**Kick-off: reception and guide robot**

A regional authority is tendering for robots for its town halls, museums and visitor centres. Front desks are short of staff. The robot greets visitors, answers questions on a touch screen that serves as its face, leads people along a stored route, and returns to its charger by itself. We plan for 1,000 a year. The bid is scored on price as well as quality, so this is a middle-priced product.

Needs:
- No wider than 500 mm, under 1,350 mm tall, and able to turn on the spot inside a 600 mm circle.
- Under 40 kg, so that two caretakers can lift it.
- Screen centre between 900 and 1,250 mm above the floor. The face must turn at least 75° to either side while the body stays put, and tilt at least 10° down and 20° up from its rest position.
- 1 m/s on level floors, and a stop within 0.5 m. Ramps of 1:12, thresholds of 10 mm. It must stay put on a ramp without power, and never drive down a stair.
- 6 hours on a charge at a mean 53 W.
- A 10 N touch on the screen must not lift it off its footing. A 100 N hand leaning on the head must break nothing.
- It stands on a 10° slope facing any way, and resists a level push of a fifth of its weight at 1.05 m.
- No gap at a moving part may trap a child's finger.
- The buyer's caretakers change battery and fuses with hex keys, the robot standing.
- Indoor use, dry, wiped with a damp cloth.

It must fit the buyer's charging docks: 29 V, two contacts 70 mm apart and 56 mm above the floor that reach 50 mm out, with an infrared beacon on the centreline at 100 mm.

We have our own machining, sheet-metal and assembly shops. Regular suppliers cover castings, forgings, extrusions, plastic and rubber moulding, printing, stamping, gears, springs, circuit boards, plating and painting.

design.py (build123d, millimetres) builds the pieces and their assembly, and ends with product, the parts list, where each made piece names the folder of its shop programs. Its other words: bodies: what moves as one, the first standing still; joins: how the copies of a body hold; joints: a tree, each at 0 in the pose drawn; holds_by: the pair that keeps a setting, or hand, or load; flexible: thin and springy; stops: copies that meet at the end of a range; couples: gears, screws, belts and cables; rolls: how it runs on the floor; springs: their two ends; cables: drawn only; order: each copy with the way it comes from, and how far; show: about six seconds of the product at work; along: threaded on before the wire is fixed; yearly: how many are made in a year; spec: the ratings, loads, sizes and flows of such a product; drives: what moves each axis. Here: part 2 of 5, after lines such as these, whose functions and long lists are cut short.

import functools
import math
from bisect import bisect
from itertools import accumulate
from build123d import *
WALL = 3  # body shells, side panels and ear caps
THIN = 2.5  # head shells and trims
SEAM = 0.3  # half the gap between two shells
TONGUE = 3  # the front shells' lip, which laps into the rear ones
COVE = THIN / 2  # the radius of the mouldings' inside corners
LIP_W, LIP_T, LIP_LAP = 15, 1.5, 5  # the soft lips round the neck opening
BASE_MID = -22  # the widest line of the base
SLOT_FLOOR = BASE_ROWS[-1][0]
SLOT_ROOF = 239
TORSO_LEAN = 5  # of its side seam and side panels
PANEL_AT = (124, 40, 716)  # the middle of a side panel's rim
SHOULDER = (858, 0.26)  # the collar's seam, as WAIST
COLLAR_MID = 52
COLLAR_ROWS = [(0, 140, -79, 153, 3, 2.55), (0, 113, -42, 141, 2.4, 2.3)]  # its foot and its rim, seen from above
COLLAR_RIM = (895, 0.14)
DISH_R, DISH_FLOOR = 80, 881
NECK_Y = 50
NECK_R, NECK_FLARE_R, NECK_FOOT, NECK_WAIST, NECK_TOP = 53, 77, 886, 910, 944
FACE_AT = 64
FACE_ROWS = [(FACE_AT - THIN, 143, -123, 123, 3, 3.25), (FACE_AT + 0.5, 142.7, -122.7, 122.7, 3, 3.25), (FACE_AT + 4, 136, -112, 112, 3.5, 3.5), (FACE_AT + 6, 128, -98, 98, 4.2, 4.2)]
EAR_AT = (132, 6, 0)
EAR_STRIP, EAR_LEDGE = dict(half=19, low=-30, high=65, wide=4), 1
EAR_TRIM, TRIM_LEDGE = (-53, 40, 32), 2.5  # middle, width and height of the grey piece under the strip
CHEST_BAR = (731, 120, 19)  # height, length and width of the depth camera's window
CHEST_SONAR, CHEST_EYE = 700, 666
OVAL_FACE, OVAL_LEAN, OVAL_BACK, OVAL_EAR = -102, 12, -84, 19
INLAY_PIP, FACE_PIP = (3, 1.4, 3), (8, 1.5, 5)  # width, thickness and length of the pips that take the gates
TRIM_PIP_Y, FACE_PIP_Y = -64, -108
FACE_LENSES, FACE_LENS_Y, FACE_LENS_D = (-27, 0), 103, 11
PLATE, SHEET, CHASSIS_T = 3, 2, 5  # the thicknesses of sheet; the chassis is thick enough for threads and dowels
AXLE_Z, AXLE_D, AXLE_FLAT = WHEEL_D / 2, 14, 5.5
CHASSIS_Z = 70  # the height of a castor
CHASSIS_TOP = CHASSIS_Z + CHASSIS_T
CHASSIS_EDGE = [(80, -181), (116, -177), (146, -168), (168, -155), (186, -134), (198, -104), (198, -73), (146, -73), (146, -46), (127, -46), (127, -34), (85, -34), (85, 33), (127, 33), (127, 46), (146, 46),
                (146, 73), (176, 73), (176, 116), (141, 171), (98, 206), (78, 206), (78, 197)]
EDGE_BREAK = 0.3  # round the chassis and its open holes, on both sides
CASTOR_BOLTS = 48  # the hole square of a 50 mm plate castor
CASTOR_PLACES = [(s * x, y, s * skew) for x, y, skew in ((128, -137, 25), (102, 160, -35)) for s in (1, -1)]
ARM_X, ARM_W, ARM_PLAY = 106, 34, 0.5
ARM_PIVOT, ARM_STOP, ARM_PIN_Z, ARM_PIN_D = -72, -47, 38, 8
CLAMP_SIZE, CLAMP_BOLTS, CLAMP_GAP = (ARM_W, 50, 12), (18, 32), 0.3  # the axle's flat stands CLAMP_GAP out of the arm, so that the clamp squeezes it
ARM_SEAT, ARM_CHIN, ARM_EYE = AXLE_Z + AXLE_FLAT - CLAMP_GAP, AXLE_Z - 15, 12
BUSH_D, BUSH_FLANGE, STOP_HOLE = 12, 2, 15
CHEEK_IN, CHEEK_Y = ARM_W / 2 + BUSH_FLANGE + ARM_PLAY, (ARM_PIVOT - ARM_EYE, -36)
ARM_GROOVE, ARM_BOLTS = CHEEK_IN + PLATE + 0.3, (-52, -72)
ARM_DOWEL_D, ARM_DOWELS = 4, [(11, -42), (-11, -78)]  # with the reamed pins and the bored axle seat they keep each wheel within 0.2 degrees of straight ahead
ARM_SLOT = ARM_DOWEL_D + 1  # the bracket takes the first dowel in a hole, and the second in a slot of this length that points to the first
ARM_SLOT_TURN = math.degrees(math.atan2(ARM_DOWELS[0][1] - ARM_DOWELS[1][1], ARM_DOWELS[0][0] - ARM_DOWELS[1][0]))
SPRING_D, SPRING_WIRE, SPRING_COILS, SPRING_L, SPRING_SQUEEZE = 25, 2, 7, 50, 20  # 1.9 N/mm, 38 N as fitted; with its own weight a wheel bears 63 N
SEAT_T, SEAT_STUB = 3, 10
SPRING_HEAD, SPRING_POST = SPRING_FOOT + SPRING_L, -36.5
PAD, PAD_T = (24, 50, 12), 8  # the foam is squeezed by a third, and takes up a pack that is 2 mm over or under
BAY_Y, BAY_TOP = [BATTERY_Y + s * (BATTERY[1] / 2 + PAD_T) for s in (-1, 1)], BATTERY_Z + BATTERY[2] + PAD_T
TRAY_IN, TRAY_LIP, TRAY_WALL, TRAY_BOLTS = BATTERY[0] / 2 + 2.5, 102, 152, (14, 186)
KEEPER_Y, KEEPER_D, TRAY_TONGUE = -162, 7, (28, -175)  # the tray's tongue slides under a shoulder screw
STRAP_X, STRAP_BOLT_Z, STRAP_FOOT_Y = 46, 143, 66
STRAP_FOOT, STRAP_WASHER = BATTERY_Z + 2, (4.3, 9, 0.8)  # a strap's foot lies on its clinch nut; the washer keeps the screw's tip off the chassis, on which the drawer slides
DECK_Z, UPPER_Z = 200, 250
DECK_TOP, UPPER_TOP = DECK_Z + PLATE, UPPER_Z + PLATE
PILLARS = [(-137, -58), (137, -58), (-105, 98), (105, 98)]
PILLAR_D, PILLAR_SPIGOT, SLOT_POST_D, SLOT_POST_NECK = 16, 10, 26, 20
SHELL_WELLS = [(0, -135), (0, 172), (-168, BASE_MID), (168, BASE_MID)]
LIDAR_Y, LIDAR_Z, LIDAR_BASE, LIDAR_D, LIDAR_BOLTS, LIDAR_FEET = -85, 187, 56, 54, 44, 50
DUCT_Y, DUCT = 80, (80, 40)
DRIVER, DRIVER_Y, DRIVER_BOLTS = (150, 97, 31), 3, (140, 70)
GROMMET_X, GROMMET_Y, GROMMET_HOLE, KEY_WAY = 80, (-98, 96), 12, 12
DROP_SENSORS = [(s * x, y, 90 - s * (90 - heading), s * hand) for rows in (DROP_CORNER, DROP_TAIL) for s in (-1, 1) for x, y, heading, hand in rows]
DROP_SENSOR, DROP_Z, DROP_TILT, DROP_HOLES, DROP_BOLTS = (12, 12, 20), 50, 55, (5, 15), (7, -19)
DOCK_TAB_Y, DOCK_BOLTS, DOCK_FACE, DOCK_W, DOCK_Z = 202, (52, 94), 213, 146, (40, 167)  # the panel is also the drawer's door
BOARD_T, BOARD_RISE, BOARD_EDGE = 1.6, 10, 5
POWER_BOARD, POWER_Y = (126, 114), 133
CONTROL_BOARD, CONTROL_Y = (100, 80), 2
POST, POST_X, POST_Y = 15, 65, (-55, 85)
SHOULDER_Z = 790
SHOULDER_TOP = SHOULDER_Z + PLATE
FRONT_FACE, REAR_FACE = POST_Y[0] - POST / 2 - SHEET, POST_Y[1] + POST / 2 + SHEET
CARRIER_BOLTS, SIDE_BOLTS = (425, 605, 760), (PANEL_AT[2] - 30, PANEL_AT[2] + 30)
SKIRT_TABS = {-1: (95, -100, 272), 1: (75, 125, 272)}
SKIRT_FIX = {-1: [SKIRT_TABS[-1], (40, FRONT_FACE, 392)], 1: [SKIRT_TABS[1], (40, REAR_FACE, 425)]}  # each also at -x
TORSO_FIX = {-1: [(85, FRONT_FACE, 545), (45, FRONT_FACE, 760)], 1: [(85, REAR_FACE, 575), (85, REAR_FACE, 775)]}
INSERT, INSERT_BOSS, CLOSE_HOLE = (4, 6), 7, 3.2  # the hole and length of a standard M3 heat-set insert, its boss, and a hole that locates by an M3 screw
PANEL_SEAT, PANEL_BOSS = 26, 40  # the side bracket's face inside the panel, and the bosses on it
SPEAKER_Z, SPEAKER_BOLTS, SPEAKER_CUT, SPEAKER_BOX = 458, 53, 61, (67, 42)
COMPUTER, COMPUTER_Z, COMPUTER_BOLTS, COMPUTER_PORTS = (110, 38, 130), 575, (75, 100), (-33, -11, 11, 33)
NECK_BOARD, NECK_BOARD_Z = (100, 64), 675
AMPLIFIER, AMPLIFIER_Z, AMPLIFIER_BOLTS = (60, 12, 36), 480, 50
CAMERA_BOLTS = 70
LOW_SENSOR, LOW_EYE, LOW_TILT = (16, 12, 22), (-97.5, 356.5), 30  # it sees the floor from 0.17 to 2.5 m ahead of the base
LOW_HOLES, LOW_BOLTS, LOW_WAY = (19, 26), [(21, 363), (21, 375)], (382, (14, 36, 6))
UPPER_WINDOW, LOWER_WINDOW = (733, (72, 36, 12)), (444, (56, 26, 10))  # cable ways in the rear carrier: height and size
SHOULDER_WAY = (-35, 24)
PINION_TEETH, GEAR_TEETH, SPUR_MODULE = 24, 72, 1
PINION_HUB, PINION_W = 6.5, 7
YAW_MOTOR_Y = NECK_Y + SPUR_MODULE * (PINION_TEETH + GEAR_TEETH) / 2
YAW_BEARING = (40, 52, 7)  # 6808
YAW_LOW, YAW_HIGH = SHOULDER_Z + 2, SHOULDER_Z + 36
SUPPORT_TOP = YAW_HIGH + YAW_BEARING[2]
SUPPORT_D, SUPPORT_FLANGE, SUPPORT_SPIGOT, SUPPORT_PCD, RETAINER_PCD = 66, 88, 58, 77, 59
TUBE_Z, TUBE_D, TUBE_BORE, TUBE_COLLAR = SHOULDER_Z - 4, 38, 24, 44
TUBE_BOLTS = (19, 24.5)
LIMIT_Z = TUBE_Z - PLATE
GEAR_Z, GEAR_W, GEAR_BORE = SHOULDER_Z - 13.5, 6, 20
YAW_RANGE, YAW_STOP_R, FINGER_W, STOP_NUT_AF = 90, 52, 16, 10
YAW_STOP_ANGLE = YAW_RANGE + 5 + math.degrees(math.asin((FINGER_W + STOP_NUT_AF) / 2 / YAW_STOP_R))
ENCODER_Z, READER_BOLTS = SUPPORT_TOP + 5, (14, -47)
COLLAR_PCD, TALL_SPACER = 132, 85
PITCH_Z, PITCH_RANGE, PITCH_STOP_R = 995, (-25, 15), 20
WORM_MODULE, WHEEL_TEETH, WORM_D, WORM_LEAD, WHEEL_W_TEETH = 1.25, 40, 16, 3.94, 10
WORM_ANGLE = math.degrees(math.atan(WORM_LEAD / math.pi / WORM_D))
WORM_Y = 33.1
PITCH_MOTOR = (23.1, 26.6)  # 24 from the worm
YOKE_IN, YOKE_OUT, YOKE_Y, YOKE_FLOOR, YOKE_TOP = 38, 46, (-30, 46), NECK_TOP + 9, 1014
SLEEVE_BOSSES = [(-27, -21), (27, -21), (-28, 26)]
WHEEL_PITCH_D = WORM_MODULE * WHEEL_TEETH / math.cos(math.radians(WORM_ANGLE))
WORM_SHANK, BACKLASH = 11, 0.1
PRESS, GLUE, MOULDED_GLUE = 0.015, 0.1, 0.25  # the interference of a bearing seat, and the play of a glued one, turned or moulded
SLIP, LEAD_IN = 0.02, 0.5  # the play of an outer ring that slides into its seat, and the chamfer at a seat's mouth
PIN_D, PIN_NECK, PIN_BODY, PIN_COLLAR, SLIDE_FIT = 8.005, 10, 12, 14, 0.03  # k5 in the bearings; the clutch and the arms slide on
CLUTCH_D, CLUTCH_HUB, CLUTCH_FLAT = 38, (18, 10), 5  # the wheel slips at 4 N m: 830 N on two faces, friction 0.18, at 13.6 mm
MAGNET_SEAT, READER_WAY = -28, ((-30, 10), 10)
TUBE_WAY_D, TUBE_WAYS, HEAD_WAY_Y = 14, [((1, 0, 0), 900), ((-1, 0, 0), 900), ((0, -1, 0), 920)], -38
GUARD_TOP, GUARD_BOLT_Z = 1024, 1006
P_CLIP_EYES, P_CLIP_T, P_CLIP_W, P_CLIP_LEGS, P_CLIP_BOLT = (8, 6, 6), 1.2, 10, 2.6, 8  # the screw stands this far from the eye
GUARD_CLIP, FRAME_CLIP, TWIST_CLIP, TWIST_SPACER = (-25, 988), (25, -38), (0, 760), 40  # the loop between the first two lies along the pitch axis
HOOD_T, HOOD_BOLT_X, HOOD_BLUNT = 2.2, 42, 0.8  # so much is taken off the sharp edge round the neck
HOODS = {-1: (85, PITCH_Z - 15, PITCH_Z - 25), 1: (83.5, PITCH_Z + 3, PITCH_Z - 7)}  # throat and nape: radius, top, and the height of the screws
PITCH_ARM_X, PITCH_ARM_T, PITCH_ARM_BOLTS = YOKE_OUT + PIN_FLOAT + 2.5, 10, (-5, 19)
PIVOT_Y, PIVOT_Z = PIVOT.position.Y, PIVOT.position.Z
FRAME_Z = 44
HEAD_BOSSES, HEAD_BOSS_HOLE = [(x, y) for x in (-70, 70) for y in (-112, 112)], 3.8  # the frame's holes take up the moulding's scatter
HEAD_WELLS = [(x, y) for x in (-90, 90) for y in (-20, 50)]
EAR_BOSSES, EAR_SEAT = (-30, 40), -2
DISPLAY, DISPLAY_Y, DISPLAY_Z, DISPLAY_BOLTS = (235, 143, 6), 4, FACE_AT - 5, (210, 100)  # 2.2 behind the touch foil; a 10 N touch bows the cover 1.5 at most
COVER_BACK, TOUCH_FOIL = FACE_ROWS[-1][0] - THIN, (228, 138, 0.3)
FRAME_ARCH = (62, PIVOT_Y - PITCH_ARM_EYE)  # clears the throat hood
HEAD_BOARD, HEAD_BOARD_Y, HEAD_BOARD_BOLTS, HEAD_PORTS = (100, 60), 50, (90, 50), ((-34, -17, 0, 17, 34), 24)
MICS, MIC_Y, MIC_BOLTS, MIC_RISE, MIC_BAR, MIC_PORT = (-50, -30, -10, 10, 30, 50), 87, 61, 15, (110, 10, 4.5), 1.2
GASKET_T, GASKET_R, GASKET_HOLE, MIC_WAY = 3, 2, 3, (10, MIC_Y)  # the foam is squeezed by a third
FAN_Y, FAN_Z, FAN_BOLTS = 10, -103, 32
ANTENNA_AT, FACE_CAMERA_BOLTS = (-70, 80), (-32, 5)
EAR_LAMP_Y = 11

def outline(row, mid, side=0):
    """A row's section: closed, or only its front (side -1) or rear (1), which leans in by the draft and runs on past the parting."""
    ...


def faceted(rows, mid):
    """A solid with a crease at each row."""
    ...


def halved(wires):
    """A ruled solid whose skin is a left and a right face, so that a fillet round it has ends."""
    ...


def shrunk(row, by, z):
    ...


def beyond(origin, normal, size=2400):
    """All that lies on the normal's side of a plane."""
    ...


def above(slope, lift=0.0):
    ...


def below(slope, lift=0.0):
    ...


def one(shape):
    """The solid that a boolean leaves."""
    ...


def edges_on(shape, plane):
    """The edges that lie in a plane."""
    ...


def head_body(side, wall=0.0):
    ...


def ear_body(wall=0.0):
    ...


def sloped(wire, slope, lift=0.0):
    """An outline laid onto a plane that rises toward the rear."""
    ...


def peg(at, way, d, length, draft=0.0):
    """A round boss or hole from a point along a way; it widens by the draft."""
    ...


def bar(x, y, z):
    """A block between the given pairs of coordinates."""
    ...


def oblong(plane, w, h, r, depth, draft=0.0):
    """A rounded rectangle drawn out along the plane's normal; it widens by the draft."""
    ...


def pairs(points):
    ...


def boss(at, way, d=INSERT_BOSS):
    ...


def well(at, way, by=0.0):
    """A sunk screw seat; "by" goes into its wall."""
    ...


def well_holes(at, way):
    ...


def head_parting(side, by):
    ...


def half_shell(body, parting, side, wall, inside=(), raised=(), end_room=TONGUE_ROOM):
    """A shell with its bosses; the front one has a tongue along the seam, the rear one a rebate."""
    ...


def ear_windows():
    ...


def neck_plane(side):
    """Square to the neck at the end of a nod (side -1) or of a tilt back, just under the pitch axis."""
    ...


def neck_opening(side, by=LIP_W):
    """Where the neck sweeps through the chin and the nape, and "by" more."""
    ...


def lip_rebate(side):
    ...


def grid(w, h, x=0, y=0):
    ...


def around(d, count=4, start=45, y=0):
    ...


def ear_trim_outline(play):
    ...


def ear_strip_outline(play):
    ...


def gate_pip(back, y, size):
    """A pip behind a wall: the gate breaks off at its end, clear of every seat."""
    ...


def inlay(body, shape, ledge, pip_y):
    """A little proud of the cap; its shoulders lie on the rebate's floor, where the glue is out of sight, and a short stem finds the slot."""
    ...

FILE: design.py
def make_ear_strip():
    with BuildPart() as strip:
        add(inlay(ear_body, ear_strip_outline, EAR_LEDGE, EAR_STRIP["high"]))
    return strip.part


def make_ear_trim():
    with BuildPart() as trim:
        add(inlay(ear_body, ear_trim_outline, TRIM_LEDGE, TRIM_PIP_Y))
    return trim.part


# ---------------------------------------------------------------- collar and neck sleeve
def collar_cone(wall, past=0.0):
    """The collar's outer slope; a room inside it runs past the foot, and may run so far past the rim's underside."""
    foot, rim = (sloped(outline(shrunk(r, 1.3 * wall - k * bool(wall), 0), COLLAR_MID), plane, lift) for r, plane, lift, k in zip(COLLAR_ROWS, (SHOULDER, COLLAR_RIM), (SEAM - bool(wall), past - wall), (0.7, 0.7 * wall - 0.8 * past)))
    return Solid.make_loft([foot, rim], ruled=True)


def collar_dish(wall):
    floor = outline((DISH_FLOOR - 1.2 * wall, DISH_R + wall / 2, NECK_Y - DISH_R - wall / 2, NECK_Y + DISH_R + wall / 2, 2, 2), NECK_Y)
    return halved([floor, sloped(outline(shrunk(COLLAR_ROWS[1], 1.5 - 1.4 * wall, 0), COLLAR_MID), COLLAR_RIM, 0.5)])


def make_collar():
    under_rim = lambda p: 0.5 < COLLAR_RIM[0] + COLLAR_RIM[1] * p.Y - p.Z < 3 * THIN
    with BuildPart() as collar:
        add(collar_cone(0))
        add(collar_cone(THIN, 1), mode=Mode.SUBTRACT)
        add(collar_dish(THIN).cut(above(COLLAR_RIM, -THIN).cut(collar_cone(THIN / 2))))  # it ends inside the rim's wall
        add(collar_dish(0), mode=Mode.SUBTRACT)
        with BuildSketch(Plane.XY.offset(DISH_FLOOR)):
            with Locations((0, NECK_Y)):
                Circle(NECK_R + 3)
            with Locations(*around(COLLAR_PCD, y=NECK_Y)):
                Circle(2.25)
        extrude(amount=-WALL - 1, mode=Mode.SUBTRACT)
        fillet([e for e in collar.edges() if all(under_rim(e @ u) for u in (0, 0.5, 1))], 1)
        fillet(edges_on(collar.part, Plane.XY.offset(DISH_FLOOR)).filter_by(GeomType.BSPLINE), COVE)
    return collar.part


def sleeve_body(wall):
    low, r = NECK_FOOT - bool(wall), NECK_R - wall
    flare = [(NECK_FLARE_R - wall, NECK_FOOT + 2.5 - 0.7 * wall), (NECK_R + 8 - 0.7 * wall, NECK_WAIST - 10 - 0.7 * wall), (r + 0.3, NECK_WAIST)]
    points = [(0, low), (NECK_FLARE_R - wall + 0.2, low), flare[0]], [flare[2], (r - 0.3, NECK_TOP + bool(wall)), (0, NECK_TOP + bool(wall)), (0, low)]
    edges = [Edge.make_line((a[0], 0, a[1]), (b[0], 0, b[1])) for run in points for a, b in zip(run, run[1:])]
    edges.append(Edge.make_spline([(x, 0, z) for x, z in flare], tangents=[(-1, 0, 0.5), (-0.05, 0, 1)]))
    return Solid.revolve(Face(Wire(edges)), 360, Axis.Z)


def make_neck_sleeve():
    with BuildPart() as sleeve:
        add(sleeve_body(0))
        add(sleeve_body(THIN), mode=Mode.SUBTRACT)
        with BuildSketch(Plane.XY.offset(NECK_TOP)):  # the flange under the yoke
            Circle(NECK_R - 1.5)
            Circle(TUBE_D / 2 + 1, mode=Mode.SUBTRACT)
            with Locations(PITCH_MOTOR):
                Circle(19, mode=Mode.SUBTRACT)
            holes([READER_WAY[0]], READER_WAY[1] + 2)
            holes([(0, HEAD_WAY_Y)], TUBE_WAY_D)
        extrude(amount=-THIN)
        fillet([e for e in edges_on(sleeve.part, Plane.XY.offset(NECK_TOP - THIN)) if e.radius > NECK_R - 2 * THIN], COVE)
        add([peg((x, y, NECK_TOP - 10), (0, 0, 1), 6, 9, 1) for x, y in SLEEVE_BOSSES])
        add([peg((x, y, NECK_TOP - 10), (0, 0, 1), 2.3, 10) for x, y in SLEEVE_BOSSES], mode=Mode.SUBTRACT)
    return sleeve.part


def hood_ball(side, by):
    return Solid.make_sphere(HOODS[side][0] - by, Plane((0, 0, PITCH_Z), x_dir=(0, -side, 0), z_dir=(1, 0, 0)))


def hood_bolts(side):
    return pairs([(HOOD_BOLT_X, YOKE_Y[side > 0], HOODS[side][2])])


def hood_wells(side, by):
    return [peg((x, y + side * by, z), (0, side, 0), 10.6 - 1.6 * by, 60, 1) for x, y, z in hood_bolts(side)]


def hood_cuts(side):
    """All that lies beyond its seam, and the neck."""
    return [beyond((0, side * SEAM, 0), (0, -side, 0), 4000), peg((0, 0, NECK_FOOT), (0, 0, 1), 2 * NECK_R + 1, NECK_TOP - NECK_FOOT)]


def hood(side):
    """Half of a bowl round the pitch axis: the edge of the head's neck opening runs over it at an even gap, and no finger gets to the gears."""
    foot = PITCH_Z - math.sqrt(HOODS[side][0] ** 2 - (NECK_R + 0.5) ** 2) + HOOD_BLUNT
    with BuildPart() as half:
        add(hood_ball(side, 0))
        add(hood_ball(side, HOOD_T).cut(*hood_wells(side, 0)), mode=Mode.SUBTRACT)
        add([*hood_cuts(side), above((HOODS[side][1], -0.01 * side)), below((foot, 0))], mode=Mode.SUBTRACT)
        add(hood_wells(side, THIN) + [peg(at, (0, side, 0), 3.4, THIN) for at in hood_bolts(side)], mode=Mode.SUBTRACT)
    return half.part


def make_nape_hood():
    return hood(1)


def make_throat_hood():
    return hood(-1)


# ---------------------------------------------------------------- head shells
def face_recess(by):
    return faceted([shrunk(FACE_ROWS[0], -0.3 - by, FACE_AT - THIN - by), shrunk(FACE_ROWS[0], -0.5 - by, FACE_AT + 9)], 0)


def make_head_front():
    bosses = [(x, y, FRAME_Z + SHEET) for x, y in HEAD_BOSSES]
    behind = head_parting(-1, SEAM)
    root = one(head_body(-1, THIN - 1.1).cut(behind)).faces().sort_by(Axis.Z)[0]
    with BuildPart() as shell:
        add(half_shell(head_body, head_parting, -1, THIN, [above((FACE_AT - 2 * THIN, 0))] + [peg(at, (0, 0, 1), 7.5, 16, 1) for at in bosses]))
        fillet(edges_on(shell.part, Plane.XY.offset(FACE_AT - 2 * THIN)), COVE)
        add(behind.cut(Solid.extrude(root, (0, 0, -2 * TONGUE))), mode=Mode.SUBTRACT)  # the tongue runs straight along the pull
        add([above((FACE_AT, 0)), face_recess(0)], mode=Mode.SUBTRACT)
        add(faceted([shrunk(FACE_ROWS[0], 11.2, FACE_AT - 2 * THIN - 0.5), shrunk(FACE_ROWS[0], 11, FACE_AT)], 0), mode=Mode.SUBTRACT)  # the display stands in it
        add([peg(at, (0, 0, 1), 4, 12, -0.52) for at in bosses], mode=Mode.SUBTRACT)
        add(ear_windows() + [neck_opening(-1)], mode=Mode.SUBTRACT)
        add(lip_rebate(-1), mode=Mode.SUBTRACT)
    return shell.part


def make_head_rear():
    way, wells = (0, 0, -1), [(x, y, FRAME_Z - TALL_SPACER) for x, y in HEAD_WELLS]
    posts = [(x, y, FAN_Z) for x, y in grid(FAN_BOLTS, FAN_BOLTS, y=FAN_Y)]
    with BuildPart() as shell:
        add(half_shell(head_body, head_parting, 1, THIN, [well(at, way) for at in wells] + [boss(at, way, 6) for at in posts]))
        fillet([e for e in shell.edges().filter_by(GeomType.BSPLINE) if any(math.dist(tuple(e @ 0.5)[:2], at) < 10 for at in HEAD_WELLS)], COVE)  # the wells' roots
        add([cut for at in wells for cut in well_holes(at, way)] + [peg(at, way, 2.4, 10, -0.6) for at in posts], mode=Mode.SUBTRACT)
        add(ear_windows() + [neck_opening(1)], mode=Mode.SUBTRACT)
        add(lip_rebate(1), mode=Mode.SUBTRACT)
        add([oblong(Plane((0, FAN_Y + 6 * k, -125)), 36 if abs(k) < 2 else 20, 3, 1.5, 16) for k in range(-3, 4)], mode=Mode.SUBTRACT)  # the fan's outlet
    return shell.part


def lip(side):
    """Soft rubber that closes the neck opening and folds round a finger: the shell's hard edge stays 18 from the neck at either end of a nod."""
    skin = THIN - LIP_T + 0.1
    band = neck_opening(side, LIP_W + LIP_LAP).cut(neck_opening(side, 0), head_parting(side, SEAM))
    with BuildPart() as strip:
        add(one(one(head_body(side, skin).intersect(band)).cut(head_body(side, skin + LIP_T))).moved(neck_plane(side).location.inverse()))
    return strip.part


def make_chin_lip():
    return lip(-1)


def make_nape_lip():
    return lip(1)


def face_room(wall):
    return faceted([shrunk(r, wall * k, r[0] - wall * drop) for r, k, drop in zip(FACE_ROWS, (1, 1, 0.3, 0.1), (1, 0.6, 0.95, 1))], 0)


def make_face_cover():
    with BuildPart() as cover:
        add(faceted(FACE_ROWS, 0))
        add(face_room(THIN), mode=Mode.SUBTRACT)
        add(gate_pip(face_room(THIN), FACE_PIP_Y, FACE_PIP))
        add([peg((x, FACE_LENS_Y, FACE_AT - 2), (0, 0, 1), FACE_LENS_D + 0.6, 10) for x in FACE_LENSES], mode=Mode.SUBTRACT)
        add([peg((x, MIC_Y, COVER_BACK), (0, 0, 1), MIC_PORT, THIN) for x in MICS], mode=Mode.SUBTRACT)  # microphone ports
    return cover.part


def make_microphone_gasket():
    with BuildPart() as gasket:
        with BuildSketch():
            RectangleRounded(*MIC_BAR[:2], GASKET_R)
            holes([(x, 0) for x in MICS], GASKET_HOLE)
        extrude(amount=GASKET_T)
    return gasket.part


# ---------------------------------------------------------------- sheet metal
def folded(plane, points, t, length):
    """A strip along a centre line with square bends of inside radius t, drawn out along the plane's normal."""
    points, sides = [Vector(p) for p in points], []
    ways = [(b - a).normalized() for a, b in zip(points, points[1:])]
    for side in (t / 2, -t / 2):
        left = [Vector(-w.Y, w.X) * side for w in ways]
        at, edges = points[0] + left[0], []
        for k, corner in enumerate(points[1:-1]):
            a, b = corner - ways[k] * 1.5 * t + left[k], corner + ways[k + 1] * 1.5 * t + left[k + 1]
            edges += [Edge.make_line(at, a), Edge.make_tangent_arc(a, ways[k], b)]
            at = b
        sides.append(edges + [Edge.make_line(at, points[-1] + left[-1])])
    ends = [Edge.make_line(sides[0][k] @ u, sides[1][k] @ u) for k, u in ((0, 0), (-1, 1))]
    return Solid.extrude(Face(Wire(sides[0] + sides[1] + ends)), (0, 0, length)).moved(plane.location)


def mirrored(half):
    """The corners of an outline that is alike left and right."""
    return [p for p in half if p[0]] + [(-x, y) for x, y in reversed(half) if x]


def hat(half):
    return [(-x, y) for x, y in reversed(half)] + half


def holes(spots, d):
    """Round holes in the sketch that is being drawn."""
    with Locations(*spots):
        Circle(d / 2, mode=Mode.SUBTRACT)


def bore_and_bolts(centre, bore, spots):
    """A bore with four M3 holes so close to it that they run out into it."""
    holes([centre], bore)
    for spot in spots[:2]:
        SlotCenterPoint(centre, spot, 3.4, mode=Mode.SUBTRACT)


def upright_tab(x, width, y_root, y_face, z, z_hole, t=PLATE):
    """A tab that is bent up from the edge of a plate."""
    y = y_face - math.copysign(t / 2, y_face)
    return folded(Plane.YZ.offset(x - width / 2), [(y_root, z + t / 2), (y, z + t / 2), (y, z_hole + 10)], t, width)


def spots_on(places, spots):
    """Where the holes of pieces that stand at these places fall, seen from above."""
    return [tuple((place * Pos(*spot)).position)[:2] for place in places for spot in spots]


CLINCH_HOLE = {3: 4.2, 4: 5.4, 5: 6.4}
CASTOR_PLATES = [Pos(x, y, CHASSIS_Z) * Rot(0, 0, skew) for x, y, skew in CASTOR_PLACES]
CASTOR_SPOTS = spots_on(CASTOR_PLATES, grid(CASTOR_BOLTS, CASTOR_BOLTS))
ARMS = [Pos(s * ARM_X, 0, 0) for s in (1, -1)]
ARM_BOLT_SPOTS, ARM_DOWEL_SPOTS = spots_on(ARMS, [(0, y) for y in ARM_BOLTS]), spots_on(ARMS, ARM_DOWELS)
TRAY_SPOTS, STRAP_SPOTS, FOOT_SPOTS = pairs([TRAY_BOLTS]), pairs([(STRAP_X, STRAP_BOLT_Z)]), pairs([(STRAP_X, STRAP_FOOT_Y)])
GROMMET_SPOTS, DRIVER_SPOTS = pairs([(GROMMET_X, y) for y in GROMMET_Y]), grid(*DRIVER_BOLTS, y=DRIVER_Y)
DROP_BACK, DROP_RISE = math.sin(math.radians(DROP_TILT)), math.cos(math.radians(DROP_TILT))
DROP_FRAMES = [Pos(x, y) * Rot(0, 0, heading) for x, y, heading, _ in DROP_SENSORS]
DROP_BRACKETS = [frame * Pos(-DROP_HOLES[1] * DROP_BACK, 0) * Rot(0, 0, 90 - 90 * row[3]) for frame, row in zip(DROP_FRAMES, DROP_SENSORS)]
DROP_SPOTS = spots_on(DROP_BRACKETS, pairs([DROP_BOLTS]))
POST_SPOTS = pairs([(POST_X, y) for y in POST_Y])
LIDAR_SPOTS = grid(2 * LIDAR_FEET, 36, y=LIDAR_Y)
KEY_SPOTS = DRIVER_SPOTS + LIDAR_SPOTS
CHEST_WAYS = [(0, CHEST_SONAR), (0, CHEST_EYE)]
CARRIER_SPOTS = pairs([(POST_X, z) for z in CARRIER_BOLTS])
YAW_STOPS = pairs([(YAW_STOP_R * math.sin(math.radians(YAW_STOP_ANGLE)), NECK_Y - YAW_STOP_R * math.cos(math.radians(YAW_STOP_ANGLE)))])
READER_SPOTS = pairs([(READER_BOLTS[0], NECK_Y + READER_BOLTS[1])])
SHOULDER_NUTS = around(SUPPORT_PCD, y=NECK_Y) + around(COLLAR_PCD, y=NECK_Y)
MOTOR_PCD, MOTOR_BOSS = 22, 16  # the face of a 28 mm gear motor


def board_spots(size, y=0):
    return grid(size[0] - 2 * BOARD_EDGE, size[1] - 2 * BOARD_EDGE, y=y)


def chassis_blank():
    with BuildPart() as blank:
        with BuildSketch(Plane.XY.offset(CHASSIS_Z)) as plate:
            Polygon(*mirrored(CHASSIS_EDGE), align=None)
            fillet(plate.vertices(), 4)
            holes(PILLARS, 6.6)
            holes(ARM_BOLT_SPOTS + TRAY_SPOTS, 5.5)
            holes(ARM_DOWEL_SPOTS, ARM_DOWEL_D - SLIP)
            holes(CASTOR_SPOTS + [(0, KEEPER_Y)], 5)
            holes(DROP_SPOTS, 3)
            holes(GROMMET_SPOTS, GROMMET_HOLE)
            holes(KEY_SPOTS, KEY_WAY)  # a long key reaches the screws of the wheel driver and the lidar through these
        extrude(amount=CHASSIS_T)
    return blank.part


def make_chassis():
    with BuildPart() as chassis:
        add(chassis_blank())
        chamfer([e for face in chassis.faces().filter_by(Plane.XY) for e in face.outer_wire().edges()], EDGE_BREAK)
        chamfer([e for e in chassis.edges().filter_by(GeomType.CIRCLE) if any(math.dist(tuple(e.arc_center)[:2], at) < 1 for at in KEY_SPOTS)], EDGE_BREAK)
    return chassis.part


def make_deck():
    with BuildPart() as deck:
        with BuildSketch(Plane.XY.offset(DECK_Z)) as plate:
            Polygon(*mirrored([(100, -144), (164, -96), (178, BASE_MID), (160, 72), (108, 148), (30, 182)]), align=None)
            fillet(plate.vertices(), 25)
            with Locations((0, LIDAR_Y)):
                RectangleRounded(LIDAR_BASE + 6, LIDAR_BASE + 6, 5, mode=Mode.SUBTRACT)
            with Locations((0, DUCT_Y)):
                RectangleRounded(*DUCT, 15, mode=Mode.SUBTRACT)
            with Locations(*pairs([(118, 14)])):
                RectangleRounded(50, 90, 15, mode=Mode.SUBTRACT)  # they lighten it
            holes(PILLARS, PILLAR_SPIGOT + 0.3)
            holes(SHELL_WELLS + LIDAR_SPOTS + DRIVER_SPOTS, CLINCH_HOLE[4])
        extrude(amount=PLATE)
    return deck.part


def make_upper_deck():
    front, rear = SKIRT_TABS[-1][1] + 9, SKIRT_TABS[1][1] - 9
    with BuildPart() as deck:
        with BuildSketch(Plane.XY.offset(UPPER_Z)) as plate:
            Polygon(*mirrored([(120, front), (152, -72), (152, 20), (122, rear)]), align=None)
            fillet(plate.vertices(), 10)
            with Locations((0, DUCT_Y)):
                RectangleRounded(*DUCT, 15, mode=Mode.SUBTRACT)
            holes(PILLARS, 6.6)
            holes(POST_SPOTS, 5.5)
            holes(board_spots(CONTROL_BOARD, CONTROL_Y), 3)
        extrude(amount=PLATE)
        for side, root, d in ((-1, front + 2, 3.4), (1, rear - 2, CLINCH_HOLE[4])):
            for x, y, z in pairs([SKIRT_TABS[side]]):
                add(upright_tab(x, 22, root, y, UPPER_Z, z))
                add(peg((x, y, z), (0, -side, 0), d, PLATE), mode=Mode.SUBTRACT)
    return deck.part

def make_shoulder_plate():
    with BuildPart() as shoulder:
        with BuildSketch(Plane.XY.offset(SHOULDER_Z)):
            with Locations((0, 28)):
                RectangleRounded(156, 184, 10)
            holes([(0, NECK_Y)], SUPPORT_SPIGOT + 0.2)
            bore_and_bolts((0, YAW_MOTOR_Y), MOTOR_BOSS + 0.2, around(MOTOR_PCD, y=YAW_MOTOR_Y))
            holes(POST_SPOTS, 5.5)
            holes(YAW_STOPS, 6.6)
            holes(SHOULDER_NUTS, CLINCH_HOLE[4])
            holes(READER_SPOTS, 3)
            holes([(0, SHOULDER_WAY[0])], SHOULDER_WAY[1])  # cable way
        extrude(amount=PLATE)
    return shoulder.part


def make_arm_bracket():
    x, z = CHEEK_IN + PLATE / 2, CHASSIS_Z - PLATE / 2
    with BuildPart() as bracket:
        add(folded(Plane.XZ.offset(-CHEEK_Y[1]), hat([(x, z), (x, ARM_PIN_Z - ARM_EYE)]), PLATE, CHEEK_Y[1] - CHEEK_Y[0]))
        add([peg((-ARM_W, y, ARM_PIN_Z), (1, 0, 0), ARM_PIN_D, 2 * ARM_W) for y in (ARM_PIVOT, ARM_STOP)], mode=Mode.SUBTRACT)
        add([peg((0, y, CHASSIS_Z), (0, 0, -1), CLINCH_HOLE[5], PLATE) for y in ARM_BOLTS], mode=Mode.SUBTRACT)
        with BuildSketch(Plane.XY.offset(CHASSIS_Z)):
            with Locations(ARM_DOWELS[0]):
                Circle((ARM_DOWEL_D + SLIP) / 2)
            with Locations(ARM_DOWELS[1]):
                SlotOverall(ARM_SLOT, ARM_DOWEL_D + SLIP, rotation=ARM_SLOT_TURN)
        extrude(amount=-PLATE, mode=Mode.SUBTRACT)
    return bracket.part


def make_spring_bracket():
    foot, crown = CHASSIS_TOP + PLATE / 2, SPRING_HEAD + SEAT_T + PLATE / 2
    with BuildPart() as bracket:
        add(folded(Plane.YZ.offset(-ARM_W / 2), [(CHEEK_Y[0], foot), (SPRING_POST, foot), (SPRING_POST, crown), (16, crown)], PLATE, ARM_W))
        add([peg((0, y, CHASSIS_TOP), (0, 0, 1), 5.5, PLATE) for y in ARM_BOLTS], mode=Mode.SUBTRACT)
        add(peg((0, 0, SPRING_HEAD + SEAT_T), (0, 0, 1), SEAT_STUB + 0.3, PLATE), mode=Mode.SUBTRACT)
    return bracket.part


def hat_bracket(x, crown, foot, out, y, width):
    return folded(Plane.XZ.offset(-y - width / 2), hat([(x, crown), (x, foot), (out, foot)]), SHEET, width)


def make_battery_tray():
    x, z, flat, wall = TRAY_IN + SHEET / 2, CHASSIS_TOP + SHEET / 2, TRAY_IN - SHEET, BAY_Y[0] - SHEET / 2
    (tongue, tip), slot, shelf, end = TRAY_TONGUE, KEEPER_D / 2 + 0.2, POWER_BOARD[0] / 2 + 1, DOCK_TAB_Y - 7
    with BuildPart() as tray:
        with BuildSketch(Plane.XY.offset(CHASSIS_TOP)):
            Polygon(*mirrored([(tongue, tip), (tongue, BAY_Y[0] + 6), (flat, BAY_Y[0] + 6), (flat, BAY_Y[1]), (shelf, STRAP_FOOT_Y), (shelf, end)]), align=None)
            Polygon(*mirrored([(slot + 8, tip), (slot, tip + 8), (slot, KEEPER_Y + 1)]), align=None, mode=Mode.SUBTRACT)  # the flared slot finds the keeper
            holes([(0, KEEPER_Y + 1)], 2 * slot)
            holes(TRAY_SPOTS, CLINCH_HOLE[5])
            holes(FOOT_SPOTS, CLINCH_HOLE[4])
            holes(board_spots(POWER_BOARD, POWER_Y), CLINCH_HOLE[3])
        extrude(amount=SHEET)
        add(folded(Plane.XZ.offset(-BAY_Y[1] + 12), hat([(x, z), (x, TRAY_LIP)]), SHEET, BAY_Y[1] - BAY_Y[0] - 24))
        for x, high in STRAP_SPOTS:
            add(folded(Plane.YZ.offset(x - (flat - STRAP_X)), [(BAY_Y[0] + 8, z), (wall, z), (wall, TRAY_WALL)], SHEET, 2 * (flat - STRAP_X)))
            add(peg((x, BAY_Y[0], high), (0, -1, 0), CLINCH_HOLE[4], SHEET), mode=Mode.SUBTRACT)
        for x, high in pairs([DOCK_BOLTS]):
            add(upright_tab(x, 2 * (flat - DOCK_BOLTS[0]), end - 2, DOCK_TAB_Y, CHASSIS_TOP, high, SHEET))
            add(peg((x, DOCK_TAB_Y, high), (0, -1, 0), CLINCH_HOLE[4], SHEET), mode=Mode.SUBTRACT)
    return tray.part


def make_battery_strap():
    front, rear, top, foot = BAY_Y[0] - 1.5 * SHEET, BAY_Y[1] + SHEET / 2, BAY_TOP + SHEET / 2, STRAP_FOOT + SHEET / 2
    with BuildPart() as strap:
        add(folded(Plane.YZ.offset(-PAD[0] / 2), [(front, STRAP_BOLT_Z - 9), (front, top), (rear, top), (rear, foot), (STRAP_FOOT_Y + 8, foot)], SHEET, PAD[0]))
        add([peg((0, BAY_Y[0] - SHEET, STRAP_BOLT_Z), (0, -1, 0), 4.5, SHEET), peg((0, STRAP_FOOT_Y, STRAP_FOOT), (0, 0, 1), 4.5, SHEET)], mode=Mode.SUBTRACT)
    return strap.part


def make_drop_bracket():
    y, z, spread = -(DROP_SENSOR[0] + SHEET) / 2, CHASSIS_Z - SHEET / 2, (DROP_HOLES[1] - DROP_HOLES[0]) * DROP_BACK
    slants = [(0, DROP_HOLES[1]), *pairs([(spread, DROP_HOLES[0])])]  # three holes set the sensor's tilt for either hand
    with BuildPart() as bracket:
        add(folded(Plane.YZ.offset(-spread - 5), [(y, DROP_Z - 3), (y, z), (DROP_BOLTS[1] - 6, z)], SHEET, 2 * spread + 10))
        add([peg((x, y + SHEET / 2, DROP_Z + back * DROP_RISE), (0, -1, 0), 3.2, SHEET) for x, back in slants], mode=Mode.SUBTRACT)
        add([peg((x, y, CHASSIS_Z), (0, 0, -1), 3.2, SHEET) for x, y in pairs([DROP_BOLTS])], mode=Mode.SUBTRACT)
    return bracket.part


def make_lidar_bracket():
    with BuildPart() as bracket:
        add(hat_bracket(36, LIDAR_Z - SHEET / 2, DECK_Z - SHEET / 2, LIDAR_FEET + 8, LIDAR_Y, LIDAR_BASE))
        add([peg((x, y, DECK_Z), (0, 0, -1), 4.5, SHEET) for x, y in LIDAR_SPOTS], mode=Mode.SUBTRACT)
        add([peg((x, y, LIDAR_Z), (0, 0, -1), 3.3, SHEET) for x, y in grid(LIDAR_BOLTS, LIDAR_BOLTS, y=LIDAR_Y)], mode=Mode.SUBTRACT)
    return bracket.part


LOW_AT = Plane((0, *LOW_EYE), (1, 0, 0), (0, -math.cos(math.radians(LOW_TILT)), -math.sin(math.radians(LOW_TILT)))).location
LOW_SPOTS = [(LOW_SENSOR[0] / 2, 0, -back) for back in LOW_HOLES]


def make_sensor_bracket():
    x, y, (out, low), (_, high) = (LOW_SENSOR[0] + SHEET) / 2, FRONT_FACE - SHEET / 2, *LOW_BOLTS
    with BuildPart() as bracket:
        add(folded(Plane.XY.offset(low - 6), [(x, OVAL_BACK - 3), (x, y), (out + 7, y)], SHEET, high - low + 12))
        add([peg(at, (1, 0, 0), 3.2, SHEET).moved(LOW_AT) for at in LOW_SPOTS], mode=Mode.SUBTRACT)  # these set the sensor's tilt
        add([peg((x, FRONT_FACE, z), (0, -1, 0), CLINCH_HOLE[3], SHEET) for x, z in LOW_BOLTS], mode=Mode.SUBTRACT)
    return bracket.part


def carrier_edge(low, high, ears):
    """A plate as wide as the posts, with ears for the torso's bosses."""
    x = POST_X + POST / 2
    side = [p for ear, z in ears for p in ((x, z - 12), (ear + 10, z - 12), (ear + 10, z + 12), (x, z + 12))]
    return mirrored([(x, low), *side, (x, high)] if side[-1][1] < high else [(x, low), *side[:-1]])


def make_front_carrier():
    with BuildPart() as carrier:
        with BuildSketch(Plane.XZ.offset(-FRONT_FACE)) as plate:
            Polygon(*carrier_edge(345, 782, [TORSO_FIX[-1][0][::2]]), align=None)
            fillet(plate.vertices(), 4)
            holes(CARRIER_SPOTS, 4.5)
            holes([p[::2] for p in pairs(TORSO_FIX[-1] + SKIRT_FIX[-1][1:])], 3.4)
            holes([(0, SPEAKER_Z)], SPEAKER_CUT)
            holes(grid(SPEAKER_BOLTS, SPEAKER_BOLTS, y=SPEAKER_Z) + pairs([(CAMERA_BOLTS / 2, CHEST_BAR[0])]) + LOW_BOLTS, 3.4)
            holes([(0, CHEST_BAR[0])], 16)  # plugs pass here
            with Locations((0, LOW_WAY[0])):
                RectangleRounded(*LOW_WAY[1], mode=Mode.SUBTRACT)
            holes(CHEST_WAYS, GROMMET_HOLE)
            with Locations((0, 578)):
                RectangleRounded(90, 120, 15, mode=Mode.SUBTRACT)
        extrude(amount=-SHEET)
    return carrier.part


CARRIER_NUTS = board_spots(NECK_BOARD, NECK_BOARD_Z) + pairs([(AMPLIFIER_BOLTS / 2, AMPLIFIER_Z)])
TWIST_SPOT, GUARD_SPOT, FRAME_SPOT = [(x + eye / 2 + P_CLIP_BOLT, y) for (x, y), eye in zip((TWIST_CLIP, GUARD_CLIP, FRAME_CLIP), P_CLIP_EYES)]


def make_rear_carrier():
    with BuildPart() as carrier:
        with BuildSketch(Plane.XZ.offset(-REAR_FACE)) as plate:
            Polygon(*carrier_edge(415, TORSO_FIX[1][1][2] + 12, [p[::2] for p in TORSO_FIX[1]]), align=None)
            fillet(plate.vertices(), 4)
            holes(CARRIER_SPOTS + grid(*COMPUTER_BOLTS, y=COMPUTER_Z), 4.5)
            holes([p[::2] for p in pairs(TORSO_FIX[1] + SKIRT_FIX[1][1:])] + [TWIST_SPOT], CLINCH_HOLE[4])
            holes(CARRIER_NUTS, CLINCH_HOLE[3])
            holes([p[::2] for p in pairs(TORSO_FIX[-1][1:])], 14)  # a driver reaches the torso's upper screws through these
            for z, size in (UPPER_WINDOW, LOWER_WINDOW):
                with Locations((0, z)):
                    RectangleRounded(*size, mode=Mode.SUBTRACT)
            with Locations((0, 788)):
                RectangleRounded(40, 36, 8, mode=Mode.SUBTRACT)  # clears the yaw pinion
        extrude(amount=SHEET)
    return carrier.part


SIDE_WEB = PANEL_AT[0] + PANEL_SEAT


def make_side_bracket():
    x, web, z = POST_X + POST / 2 + SHEET / 2, SIDE_WEB - SHEET / 2, PANEL_AT[2]
    lean = math.radians(TORSO_LEAN)
    with BuildPart() as bracket:
        add(folded(Plane.XY.offset(z - 50), [(x, POST_Y[0] - 7), (x, 2), (web, 2), (web, 69), (x, 69), (x, POST_Y[1] + 7)], SHEET, 100))
        with BuildSketch(Plane.YZ.offset(SIDE_WEB)):
            for way in (-1, 1):  # a hole and a slot on each of two slants, so that one bracket clocks the panel of either side
                at = lambda by: (PANEL_AT[1] + way * by * math.sin(lean), z + by * math.cos(lean))
                with Locations(at(PANEL_BOSS)):
                    Circle(CLOSE_HOLE / 2)
                SlotCenterPoint(at(-PANEL_BOSS), at(0.4 - PANEL_BOSS), CLOSE_HOLE)
            with Locations((16, z)):
                Circle(4)
        extrude(amount=-SHEET, mode=Mode.SUBTRACT)
        add([peg((x - 2, y, h), (1, 0, 0), 4.5, 4) for y in POST_Y for h in SIDE_BOLTS], mode=Mode.SUBTRACT)
    return bracket.part


ARM_SPOTS = pairs([(PITCH_ARM_X + PITCH_ARM_T / 2, PIVOT_Y + y) for y in PITCH_ARM_BOLTS])
WING_X = EAR_AT[0] + EAR_SEAT
DISPLAY_SPOTS, MIC_SPOTS = grid(*DISPLAY_BOLTS, y=DISPLAY_Y), pairs([(MIC_BOLTS, MIC_Y)])


def make_head_frame():
    z, wing, (arch, lintel) = FRAME_Z + SHEET / 2, WING_X - SHEET / 2, FRAME_ARCH
    with BuildPart() as frame:
        with BuildSketch(Plane.XY.offset(FRAME_Z)) as plate:
            Polygon(*mirrored([(arch, lintel), (arch, -117.5), (80, -117.5), (95, -62), (120, -62), (120, 62), (80, 62), (80, 120)]), align=None)
            fillet([v for v in plate.vertices() if abs(v.X) < 100], 5)
            holes(HEAD_BOSSES, HEAD_BOSS_HOLE)
            holes(DISPLAY_SPOTS + grid(*HEAD_BOARD_BOLTS, y=HEAD_BOARD_Y) + [(x, FACE_LENS_Y) for x in FACE_CAMERA_BOLTS], 3.4)
            holes(ARM_SPOTS, 4.5)
            holes(HEAD_WELLS + [ANTENNA_AT, FRAME_SPOT], CLINCH_HOLE[4])
            holes(MIC_SPOTS, CLINCH_HOLE[3])
            holes([(sum(FACE_LENSES) / 2, FACE_LENS_Y), MIC_WAY], GROMMET_HOLE)
            with Locations((0, -10)):
                RectangleRounded(70, 36, 10, mode=Mode.SUBTRACT)  # the display's plug
        extrude(amount=SHEET)
        for s in (-1, 1):
            add(folded(Plane.XZ.offset(-62), [(s * 118, z), (s * wing, z), (s * wing, -16)], SHEET, 124))
            with BuildSketch(Plane.YZ.offset(s * WING_X)):  # a hole and a slot clock the ear cap
                with Locations((EAR_AT[1] + EAR_BOSSES[0], 0)):
                    Circle(CLOSE_HOLE / 2)
                with Locations((EAR_AT[1] + EAR_BOSSES[1], 0)):
                    SlotCenterToCenter(0.8, CLOSE_HOLE)
                with Locations((EAR_LAMP_Y, -7)):
                    Circle(3.5)
            extrude(amount=-s * SHEET, mode=Mode.SUBTRACT)
    return frame.part


GUARD_BOLTS = pairs([(HOOD_BOLT_X, YOKE_Y[0], GUARD_BOLT_Z)])


def make_gear_guard():
    """It shuts the front and the top of the yoke, between the worm wheel and the head's leads."""
    y, z, ear = YOKE_Y[0] - SHEET / 2, GUARD_TOP + SHEET / 2, GUARD_BOLT_Z - 12
    with BuildPart() as guard:
        add(folded(Plane.YZ.offset(-YOKE_OUT), [(y, ear), (y, z), (WORM_Y, z)], SHEET, 2 * YOKE_OUT))
        add(bar((2 - YOKE_IN, YOKE_IN - 2), (YOKE_Y[0] - SHEET, YOKE_Y[0]), (YOKE_FLOOR - 3, ear)))
        add([bar((s * (YOKE_IN - 2), s * YOKE_OUT), (WORM_Y - 14, WORM_Y), (GUARD_TOP, GUARD_TOP + SHEET)) for s in (-1, 1)], mode=Mode.SUBTRACT)  # clear of the bridge's screws
        add([peg(at, (0, -1, 0), 3.4, SHEET) for at in GUARD_BOLTS] + [peg((GUARD_SPOT[0], YOKE_Y[0], GUARD_SPOT[1]), (0, -1, 0), CLINCH_HOLE[4], SHEET)], mode=Mode.SUBTRACT)
    return guard.part


def make_bearing_retainer():
    with BuildPart() as retainer:
        with BuildSketch():
            Circle(SUPPORT_D / 2 + 0.5)
            holes([(0, 0)], YAW_BEARING[1] - 3.5)
            holes(around(RETAINER_PCD), 3.4)
        extrude(amount=SHEET)
    return retainer.part


def make_limit_plate():
    with BuildPart() as limit:
        with BuildSketch() as plate:
            Circle(TUBE_COLLAR / 2)
            Rectangle(FINGER_W, YAW_STOP_R + 5, align=(Align.CENTER, Align.MAX))
            fillet([v for v in plate.vertices() if v.Y < -5], 2.5)
            bore_and_bolts((0, 0), TUBE_BORE + 0.2, grid(*TUBE_BOLTS))
        extrude(amount=PLATE)
    return limit.part


def make_clamp_ring():
    with BuildPart() as washer:
        with BuildSketch():
            Circle(TUBE_COLLAR / 2)
            holes([(0, 0)], GEAR_BORE + 3)
            holes(grid(*TUBE_BOLTS), 3.4)
        extrude(amount=SHEET)
    return washer.part


def turned(*profile):
    """A solid of revolution about z through (diameter, height) corners."""
    return Solid.revolve(Face(Wire.make_polygon([(d / 2, 0, z) for d, z in profile])), 360, Axis.Z)


def tapped(at, way, d, depth, pitch):
    """A blind tapped hole, drilled three pitches deeper, to the drill's point."""
    core = d - pitch
    hole = turned((0, 0), (d, 0), (d, depth), (core, depth), (core, depth + 3 * pitch), (0, depth + 3 * pitch + 0.3 * core))
    return hole.moved(Plane(at, z_dir=way).location)


def bore_seat(at, way, d, depth):
    """A bore with a chamfer at its mouth."""
    return turned((0, 0), (d + 2 * LEAD_IN, 0), (d, LEAD_IN), (d, depth), (0, depth)).moved(Plane(at, z_dir=way).location)


POST_L, POST_TAP = SHOULDER_Z - UPPER_TOP, 15


def make_frame_post():
    with BuildPart() as post:
        Box(POST, POST, POST_L, align=(Align.CENTER, Align.CENTER, Align.MIN))
        add([tapped((0, 0, z), (0, 0, way), 5, POST_TAP, 0.8) for z, way in ((0, 1), (POST_L, -1))], mode=Mode.SUBTRACT)
        add([peg((0, -POST / 2, z - UPPER_TOP), (0, 1, 0), 4, POST) for z in CARRIER_BOLTS], mode=Mode.SUBTRACT)
        add([peg((-POST / 2, 0, z - UPPER_TOP), (1, 0, 0), 4, POST) for z in SIDE_BOLTS], mode=Mode.SUBTRACT)
    return post.part


PILLAR_L, PILLAR_TAP = DECK_Z - CHASSIS_TOP, 17
PILLAR_PROFILE = [(PILLAR_D - 1, 0), (PILLAR_D, 0.5), (PILLAR_D, PILLAR_L), (PILLAR_SPIGOT, PILLAR_L), (PILLAR_SPIGOT, PILLAR_L + 2), (PILLAR_SPIGOT - 1, PILLAR_L + 2.5)]


def make_pillar():
    top = PILLAR_PROFILE[-1][1]
    with BuildPart() as pillar:
        add(turned((0, 0), *PILLAR_PROFILE, (0, top)))
        add([tapped((0, 0, z), (0, 0, way), 6, PILLAR_TAP, 1) for z, way in ((0, 1), (top, -1))], mode=Mode.SUBTRACT)
    return pillar.part


SLOT_POST_L = UPPER_Z - DECK_TOP
SLOT_POST_PROFILE = [(SLOT_POST_NECK - 1, 0), (SLOT_POST_NECK, 0.5), (SLOT_POST_NECK, SLOT_FLOOR - DECK_TOP), (SLOT_POST_D, SLOT_FLOOR - DECK_TOP), (SLOT_POST_D, SLOT_ROOF - DECK_TOP), (SLOT_POST_NECK, SLOT_ROOF - DECK_TOP), (SLOT_POST_NECK, SLOT_POST_L - 0.5), (SLOT_POST_NECK - 1, SLOT_POST_L)]


def make_slot_post():
    with BuildPart() as post:
        add(turned((6.6, 0), *SLOT_POST_PROFILE, (6.6, SLOT_POST_L)))
    return post.part


def make_axle_clamp():
    w, length, h = CLAMP_SIZE
    with BuildPart() as clamp:
        with BuildSketch():
            RectangleRounded(w, length, 3)
            holes(grid(*CLAMP_BOLTS), 6)
        extrude(amount=-h)
        add(peg((0, 0, -h), (0, 0, 1), SEAT_STUB + 0.3, SEAT_T), mode=Mode.SUBTRACT)  # for the spring's seat
    return clamp.part


def wheel_arm_side():
    nose, tail, low = CLAMP_SIZE[1] / 2, ARM_PIVOT - ARM_EYE, ARM_PIN_Z - ARM_EYE
    with BuildSketch(Plane.YZ.offset(-ARM_W / 2), mode=Mode.PRIVATE) as side:
        Polygon((-nose, ARM_SEAT), (-nose - 9, ARM_CHIN + 8), (tail, ARM_PIN_Z + ARM_EYE), (tail, low), (ARM_STOP + 10, low), (-nose - 2, ARM_CHIN), (nose, ARM_CHIN), (nose, ARM_SEAT), align=None)
        fillet([v for v in side.vertices() if v.X < 0 and v.Y < AXLE_Z], 8)
        fillet([v for v in side.vertices() if v.X > 0 or v.Y > AXLE_Z], 2)
    return side.sketch.face()


def make_wheel_arm():
    side = wheel_arm_side()
    with BuildPart() as arm:
        extrude(side, amount=ARM_W, dir=(1, 0, 0))
        for y, z, d in ((ARM_PIVOT, ARM_PIN_Z, BUSH_D), (0, AXLE_Z, AXLE_D + SLIP)):  # bored side by side in one set-up
            add([bore_seat((s * ARM_W / 2, y, z), (-s, 0, 0), d, ARM_W / 2) for s in (-1, 1)], mode=Mode.SUBTRACT)
        add(peg((-ARM_W / 2, ARM_STOP, ARM_PIN_Z), (1, 0, 0), STOP_HOLE, ARM_W), mode=Mode.SUBTRACT)  # the second pin ends the swing both ways
        add([peg((x, y, ARM_SEAT), (0, 0, -1), 6.6, ARM_SEAT - ARM_CHIN) for x, y in grid(*CLAMP_BOLTS)], mode=Mode.SUBTRACT)
    return arm.part


ARM_PIN_L = 2 * ARM_GROOVE + 6


def make_arm_pin():
    d, end = ARM_PIN_D - 0.04, ARM_PIN_L / 2
    half = [(d, ARM_GROOVE), (6, ARM_GROOVE), (6, ARM_GROOVE + 0.8), (d, ARM_GROOVE + 0.8), (d, end - 0.5), (d - 1, end), (0, end)]  # grooves for DIN 6799 size 6
    with BuildPart() as pin:
        add(turned(*[(d, -z) for d, z in reversed(half)], *half))
    return pin.part


SEAT_PROFILE = [(SEAT_STUB - 1, -2.5), (SEAT_STUB, -2), (SEAT_STUB, 0), (SPRING_D + 3, 0), (SPRING_D + 3, SEAT_T), (SPRING_D - 5.5, SEAT_T), (SPRING_D - 5.5, SEAT_T + 5), (SPRING_D - 7.5, SEAT_T + 6)]


def make_spring_seat():
    with BuildPart() as seat:
        add(turned((0, SEAT_PROFILE[0][1]), *SEAT_PROFILE, (0, SEAT_PROFILE[-1][1])))
    return seat.part


def make_wheel_spring():
    with BuildPart() as spring:
        with BuildSketch():
            Circle(SPRING_D / 2)
            holes([(0, 0)], SPRING_D - 2 * SPRING_WIRE)
        extrude(amount=SPRING_L)
    return spring.part


CONTACT_PROFILE = [(4, -12), (5, -11.5), (5, -2.5), (3.8, -2.5), (3.8, 0), (22, 0), (22, 3), (20, 4)]  # an M5 stud with its relief


def make_dock_contact():
    with BuildPart() as contact:
        add(turned((0, CONTACT_PROFILE[0][1]), *CONTACT_PROFILE, (0, CONTACT_PROFILE[-1][1])))
    return contact.part


SUPPORT_PROFILE = [(SUPPORT_SPIGOT - 1, SHOULDER_Z), (SUPPORT_SPIGOT, SHOULDER_Z + 0.5), (SUPPORT_SPIGOT, SHOULDER_TOP), (SUPPORT_FLANGE, SHOULDER_TOP), (SUPPORT_FLANGE, SHOULDER_TOP + 6), (SUPPORT_D, SHOULDER_TOP + 6), (SUPPORT_D, SUPPORT_TOP)]
SUPPORT_BORE = [(YAW_BEARING[1] + 1, SUPPORT_TOP), (YAW_BEARING[1], SUPPORT_TOP - 0.5), (YAW_BEARING[1], YAW_LOW), (YAW_BEARING[1] - 3.5, YAW_LOW), (YAW_BEARING[1] - 3.5, SHOULDER_Z)]
SUPPORT_NOTCH = 14.6


def make_neck_support():
    with BuildPart() as support:
        add(turned(*SUPPORT_PROFILE, *SUPPORT_BORE))
        add([peg((x, y, SHOULDER_TOP), (0, 0, 1), 4.5, 6) for x, y in around(SUPPORT_PCD)], mode=Mode.SUBTRACT)
        add(peg((0, YAW_MOTOR_Y - NECK_Y, SHOULDER_TOP), (0, 0, 1), 2 * SUPPORT_NOTCH, 6), mode=Mode.SUBTRACT)  # clears the motor
        add([tapped((x, y, SUPPORT_TOP), (0, 0, -1), 3, 8, 0.5) for x, y in around(RETAINER_PCD)], mode=Mode.SUBTRACT)
    return support.part


SPACER_L = YAW_HIGH - YAW_LOW - YAW_BEARING[2]
OUTER_SPACER, INNER_SPACER = (YAW_BEARING[1] - 0.1, YAW_BEARING[1] - 4), (YAW_BEARING[0] + 3.5, YAW_BEARING[0] + 0.2)


def spacer(d, bore, length):
    with BuildPart() as sleeve:
        add(turned((bore, 0), (d - 0.6, 0), (d, 0.3), (d, length - 0.3), (d - 0.6, length), (bore, length)))
    return sleeve.part


def make_outer_spacer():
    return spacer(*OUTER_SPACER, SPACER_L)


def make_inner_spacer():
    return spacer(*INNER_SPACER, SPACER_L)


def make_end_spacer():
    return spacer(*INNER_SPACER, YAW_LOW - TUBE_Z)


TUBE_TOP, TUBE_TAP = NECK_TOP + 2, 10
TUBE_PROFILE = [(YAW_BEARING[0] - 1, TUBE_Z), (YAW_BEARING[0] + PRESS, TUBE_Z + 0.5), (YAW_BEARING[0] + PRESS, SUPPORT_TOP), (TUBE_COLLAR, SUPPORT_TOP), (TUBE_COLLAR, ENCODER_Z), (TUBE_D, ENCODER_Z), (TUBE_D, TUBE_TOP - 0.5), (TUBE_D - 1, TUBE_TOP)]


def make_yaw_tube():
    with BuildPart() as tube:
        add(turned((TUBE_BORE, TUBE_Z), *TUBE_PROFILE, (TUBE_BORE, TUBE_TOP)))
        add([tapped((x, y, z), (0, 0, way), 3, TUBE_TAP, 0.5) for x, y in grid(*TUBE_BOLTS) for z, way in ((TUBE_Z, 1), (TUBE_TOP, -1))], mode=Mode.SUBTRACT)
        add([peg((0, 0, z), way, TUBE_WAY_D, TUBE_D) for way, z in TUBE_WAYS], mode=Mode.SUBTRACT)
    return tube.part


def involute(teeth, module, helix=0.0):
    """The section of a gear with 20 degree teeth, one of them on +x."""
    stretch = 1 / math.cos(math.radians(helix))
    pressure, pitch = math.atan(math.tan(math.radians(20)) * stretch), teeth * module * stretch / 2
    base, root, tip = pitch * math.cos(pressure), pitch - 1.25 * module, pitch + module
    roll = lambda r: math.tan(a := math.acos(min(base / r, 1))) - a
    half = lambda r: (math.pi / 2 - BACKLASH / module / stretch) / teeth + roll(pitch) - roll(r)
    at = lambda r, turn: Vector(r * math.cos(turn), r * math.sin(turn))
    radii, edges = [root + (tip - root) * k / 4 for k in range(5)], []
    for k in range(teeth):
        mid, step = 2 * math.pi * k / teeth, 2 * math.pi / teeth
        edges += [Edge.make_spline([at(r, mid - half(r)) for r in radii]), Edge.make_three_point_arc(at(tip, mid - half(tip)), at(tip, mid), at(tip, mid + half(tip))),
                  Edge.make_spline([at(r, mid + half(r)) for r in reversed(radii)]), Edge.make_three_point_arc(at(root, mid + half(root)), at(root, mid + step / 2), at(root, mid + step - half(root)))]
    return Face(Wire(edges))


PINION_PROFILE = [(8.5, 0), (8.5, 0.5), (13, 0.5), (13, PINION_HUB)]
PINION_SCREW, SHAFT_D, SHAFT_FLAT = 3.5, 6, 2.5


def make_pinion():
    with BuildPart() as pinion:
        add(turned((0, 0), *PINION_PROFILE, (0, PINION_HUB)))
        extrude(involute(PINION_TEETH, SPUR_MODULE).moved(Pos(0, 0, PINION_HUB)), amount=PINION_W, dir=(0, 0, 1))
        add([peg((0, 0, 0), (0, 0, 1), SHAFT_D + 0.02, 20), peg((0, 0, PINION_SCREW), (1, 0, 0), 3, 10)], mode=Mode.SUBTRACT)
    return pinion.part


GEAR_PROFILE = [(TUBE_BORE - 1, TUBE_Z + 3), (TUBE_BORE - 0.08, TUBE_Z + 2.5), (TUBE_BORE - 0.08, LIMIT_Z), (TUBE_COLLAR, LIMIT_Z), (TUBE_COLLAR, GEAR_Z + GEAR_W)]


def make_yaw_gear():
    with BuildPart() as gear:
        extrude(involute(GEAR_TEETH, SPUR_MODULE).moved(Pos(0, 0, GEAR_Z)), amount=GEAR_W, dir=(0, 0, 1))
        add(turned((0, TUBE_Z + 3), *GEAR_PROFILE, (0, GEAR_Z + GEAR_W)))  # its spigot centres it in the tube, and lines the cables' way
        add(peg((0, 0, GEAR_Z), (0, 0, 1), GEAR_BORE, 20), mode=Mode.SUBTRACT)
        add([peg((x, y, GEAR_Z), (0, 0, 1), 3.3, 20) for x, y in grid(*TUBE_BOLTS)], mode=Mode.SUBTRACT)
    return gear.part


WHEEL_BORE, CLUTCH_FACE = PIN_BODY + 0.1, WHEEL_W_TEETH / 2
HUB_END = CLUTCH_FACE + PLATE + CLUTCH_HUB[1]
CROSS_PIN_Z = HUB_END - CLUTCH_HUB[1] / 2
HUB_PROFILE = [(CLUTCH_HUB[0] - 1, HUB_END), (CLUTCH_HUB[0], HUB_END - 0.5), (CLUTCH_HUB[0], CLUTCH_FACE + PLATE), (CLUTCH_D, CLUTCH_FACE + PLATE), (CLUTCH_D, CLUTCH_FACE)]


def make_worm_wheel():  # helical, as plastic wheels on steel worms are: the flank gives, and spreads the load
    twist = math.degrees(WHEEL_W_TEETH * math.tan(math.radians(WORM_ANGLE)) / (WHEEL_PITCH_D / 2))
    section = involute(WHEEL_TEETH, WORM_MODULE, WORM_ANGLE).moved(Pos(0, 0, -WHEEL_W_TEETH / 2) * Rot(0, 0, -twist / 2))
    with BuildPart() as wheel:
        add(Solid.extrude_linear_with_rotation(section, (0, 0, -WHEEL_W_TEETH / 2), (0, 0, WHEEL_W_TEETH), twist))
        add(peg((0, 0, -CLUTCH_FACE), (0, 0, 1), WHEEL_BORE, WHEEL_W_TEETH), mode=Mode.SUBTRACT)
    return wheel.part


def make_clutch_hub():
    bore = PIN_BODY + SLIDE_FIT
    with BuildPart() as hub:
        add(turned(*HUB_PROFILE, (bore, CLUTCH_FACE), (bore, HUB_END - LEAD_IN), (bore + 2 * LEAD_IN, HUB_END)))
        add(peg((-CLUTCH_D, 0, CROSS_PIN_Z), (1, 0, 0), SPRING_PIN_D, 2 * CLUTCH_D), mode=Mode.SUBTRACT)
    return hub.part
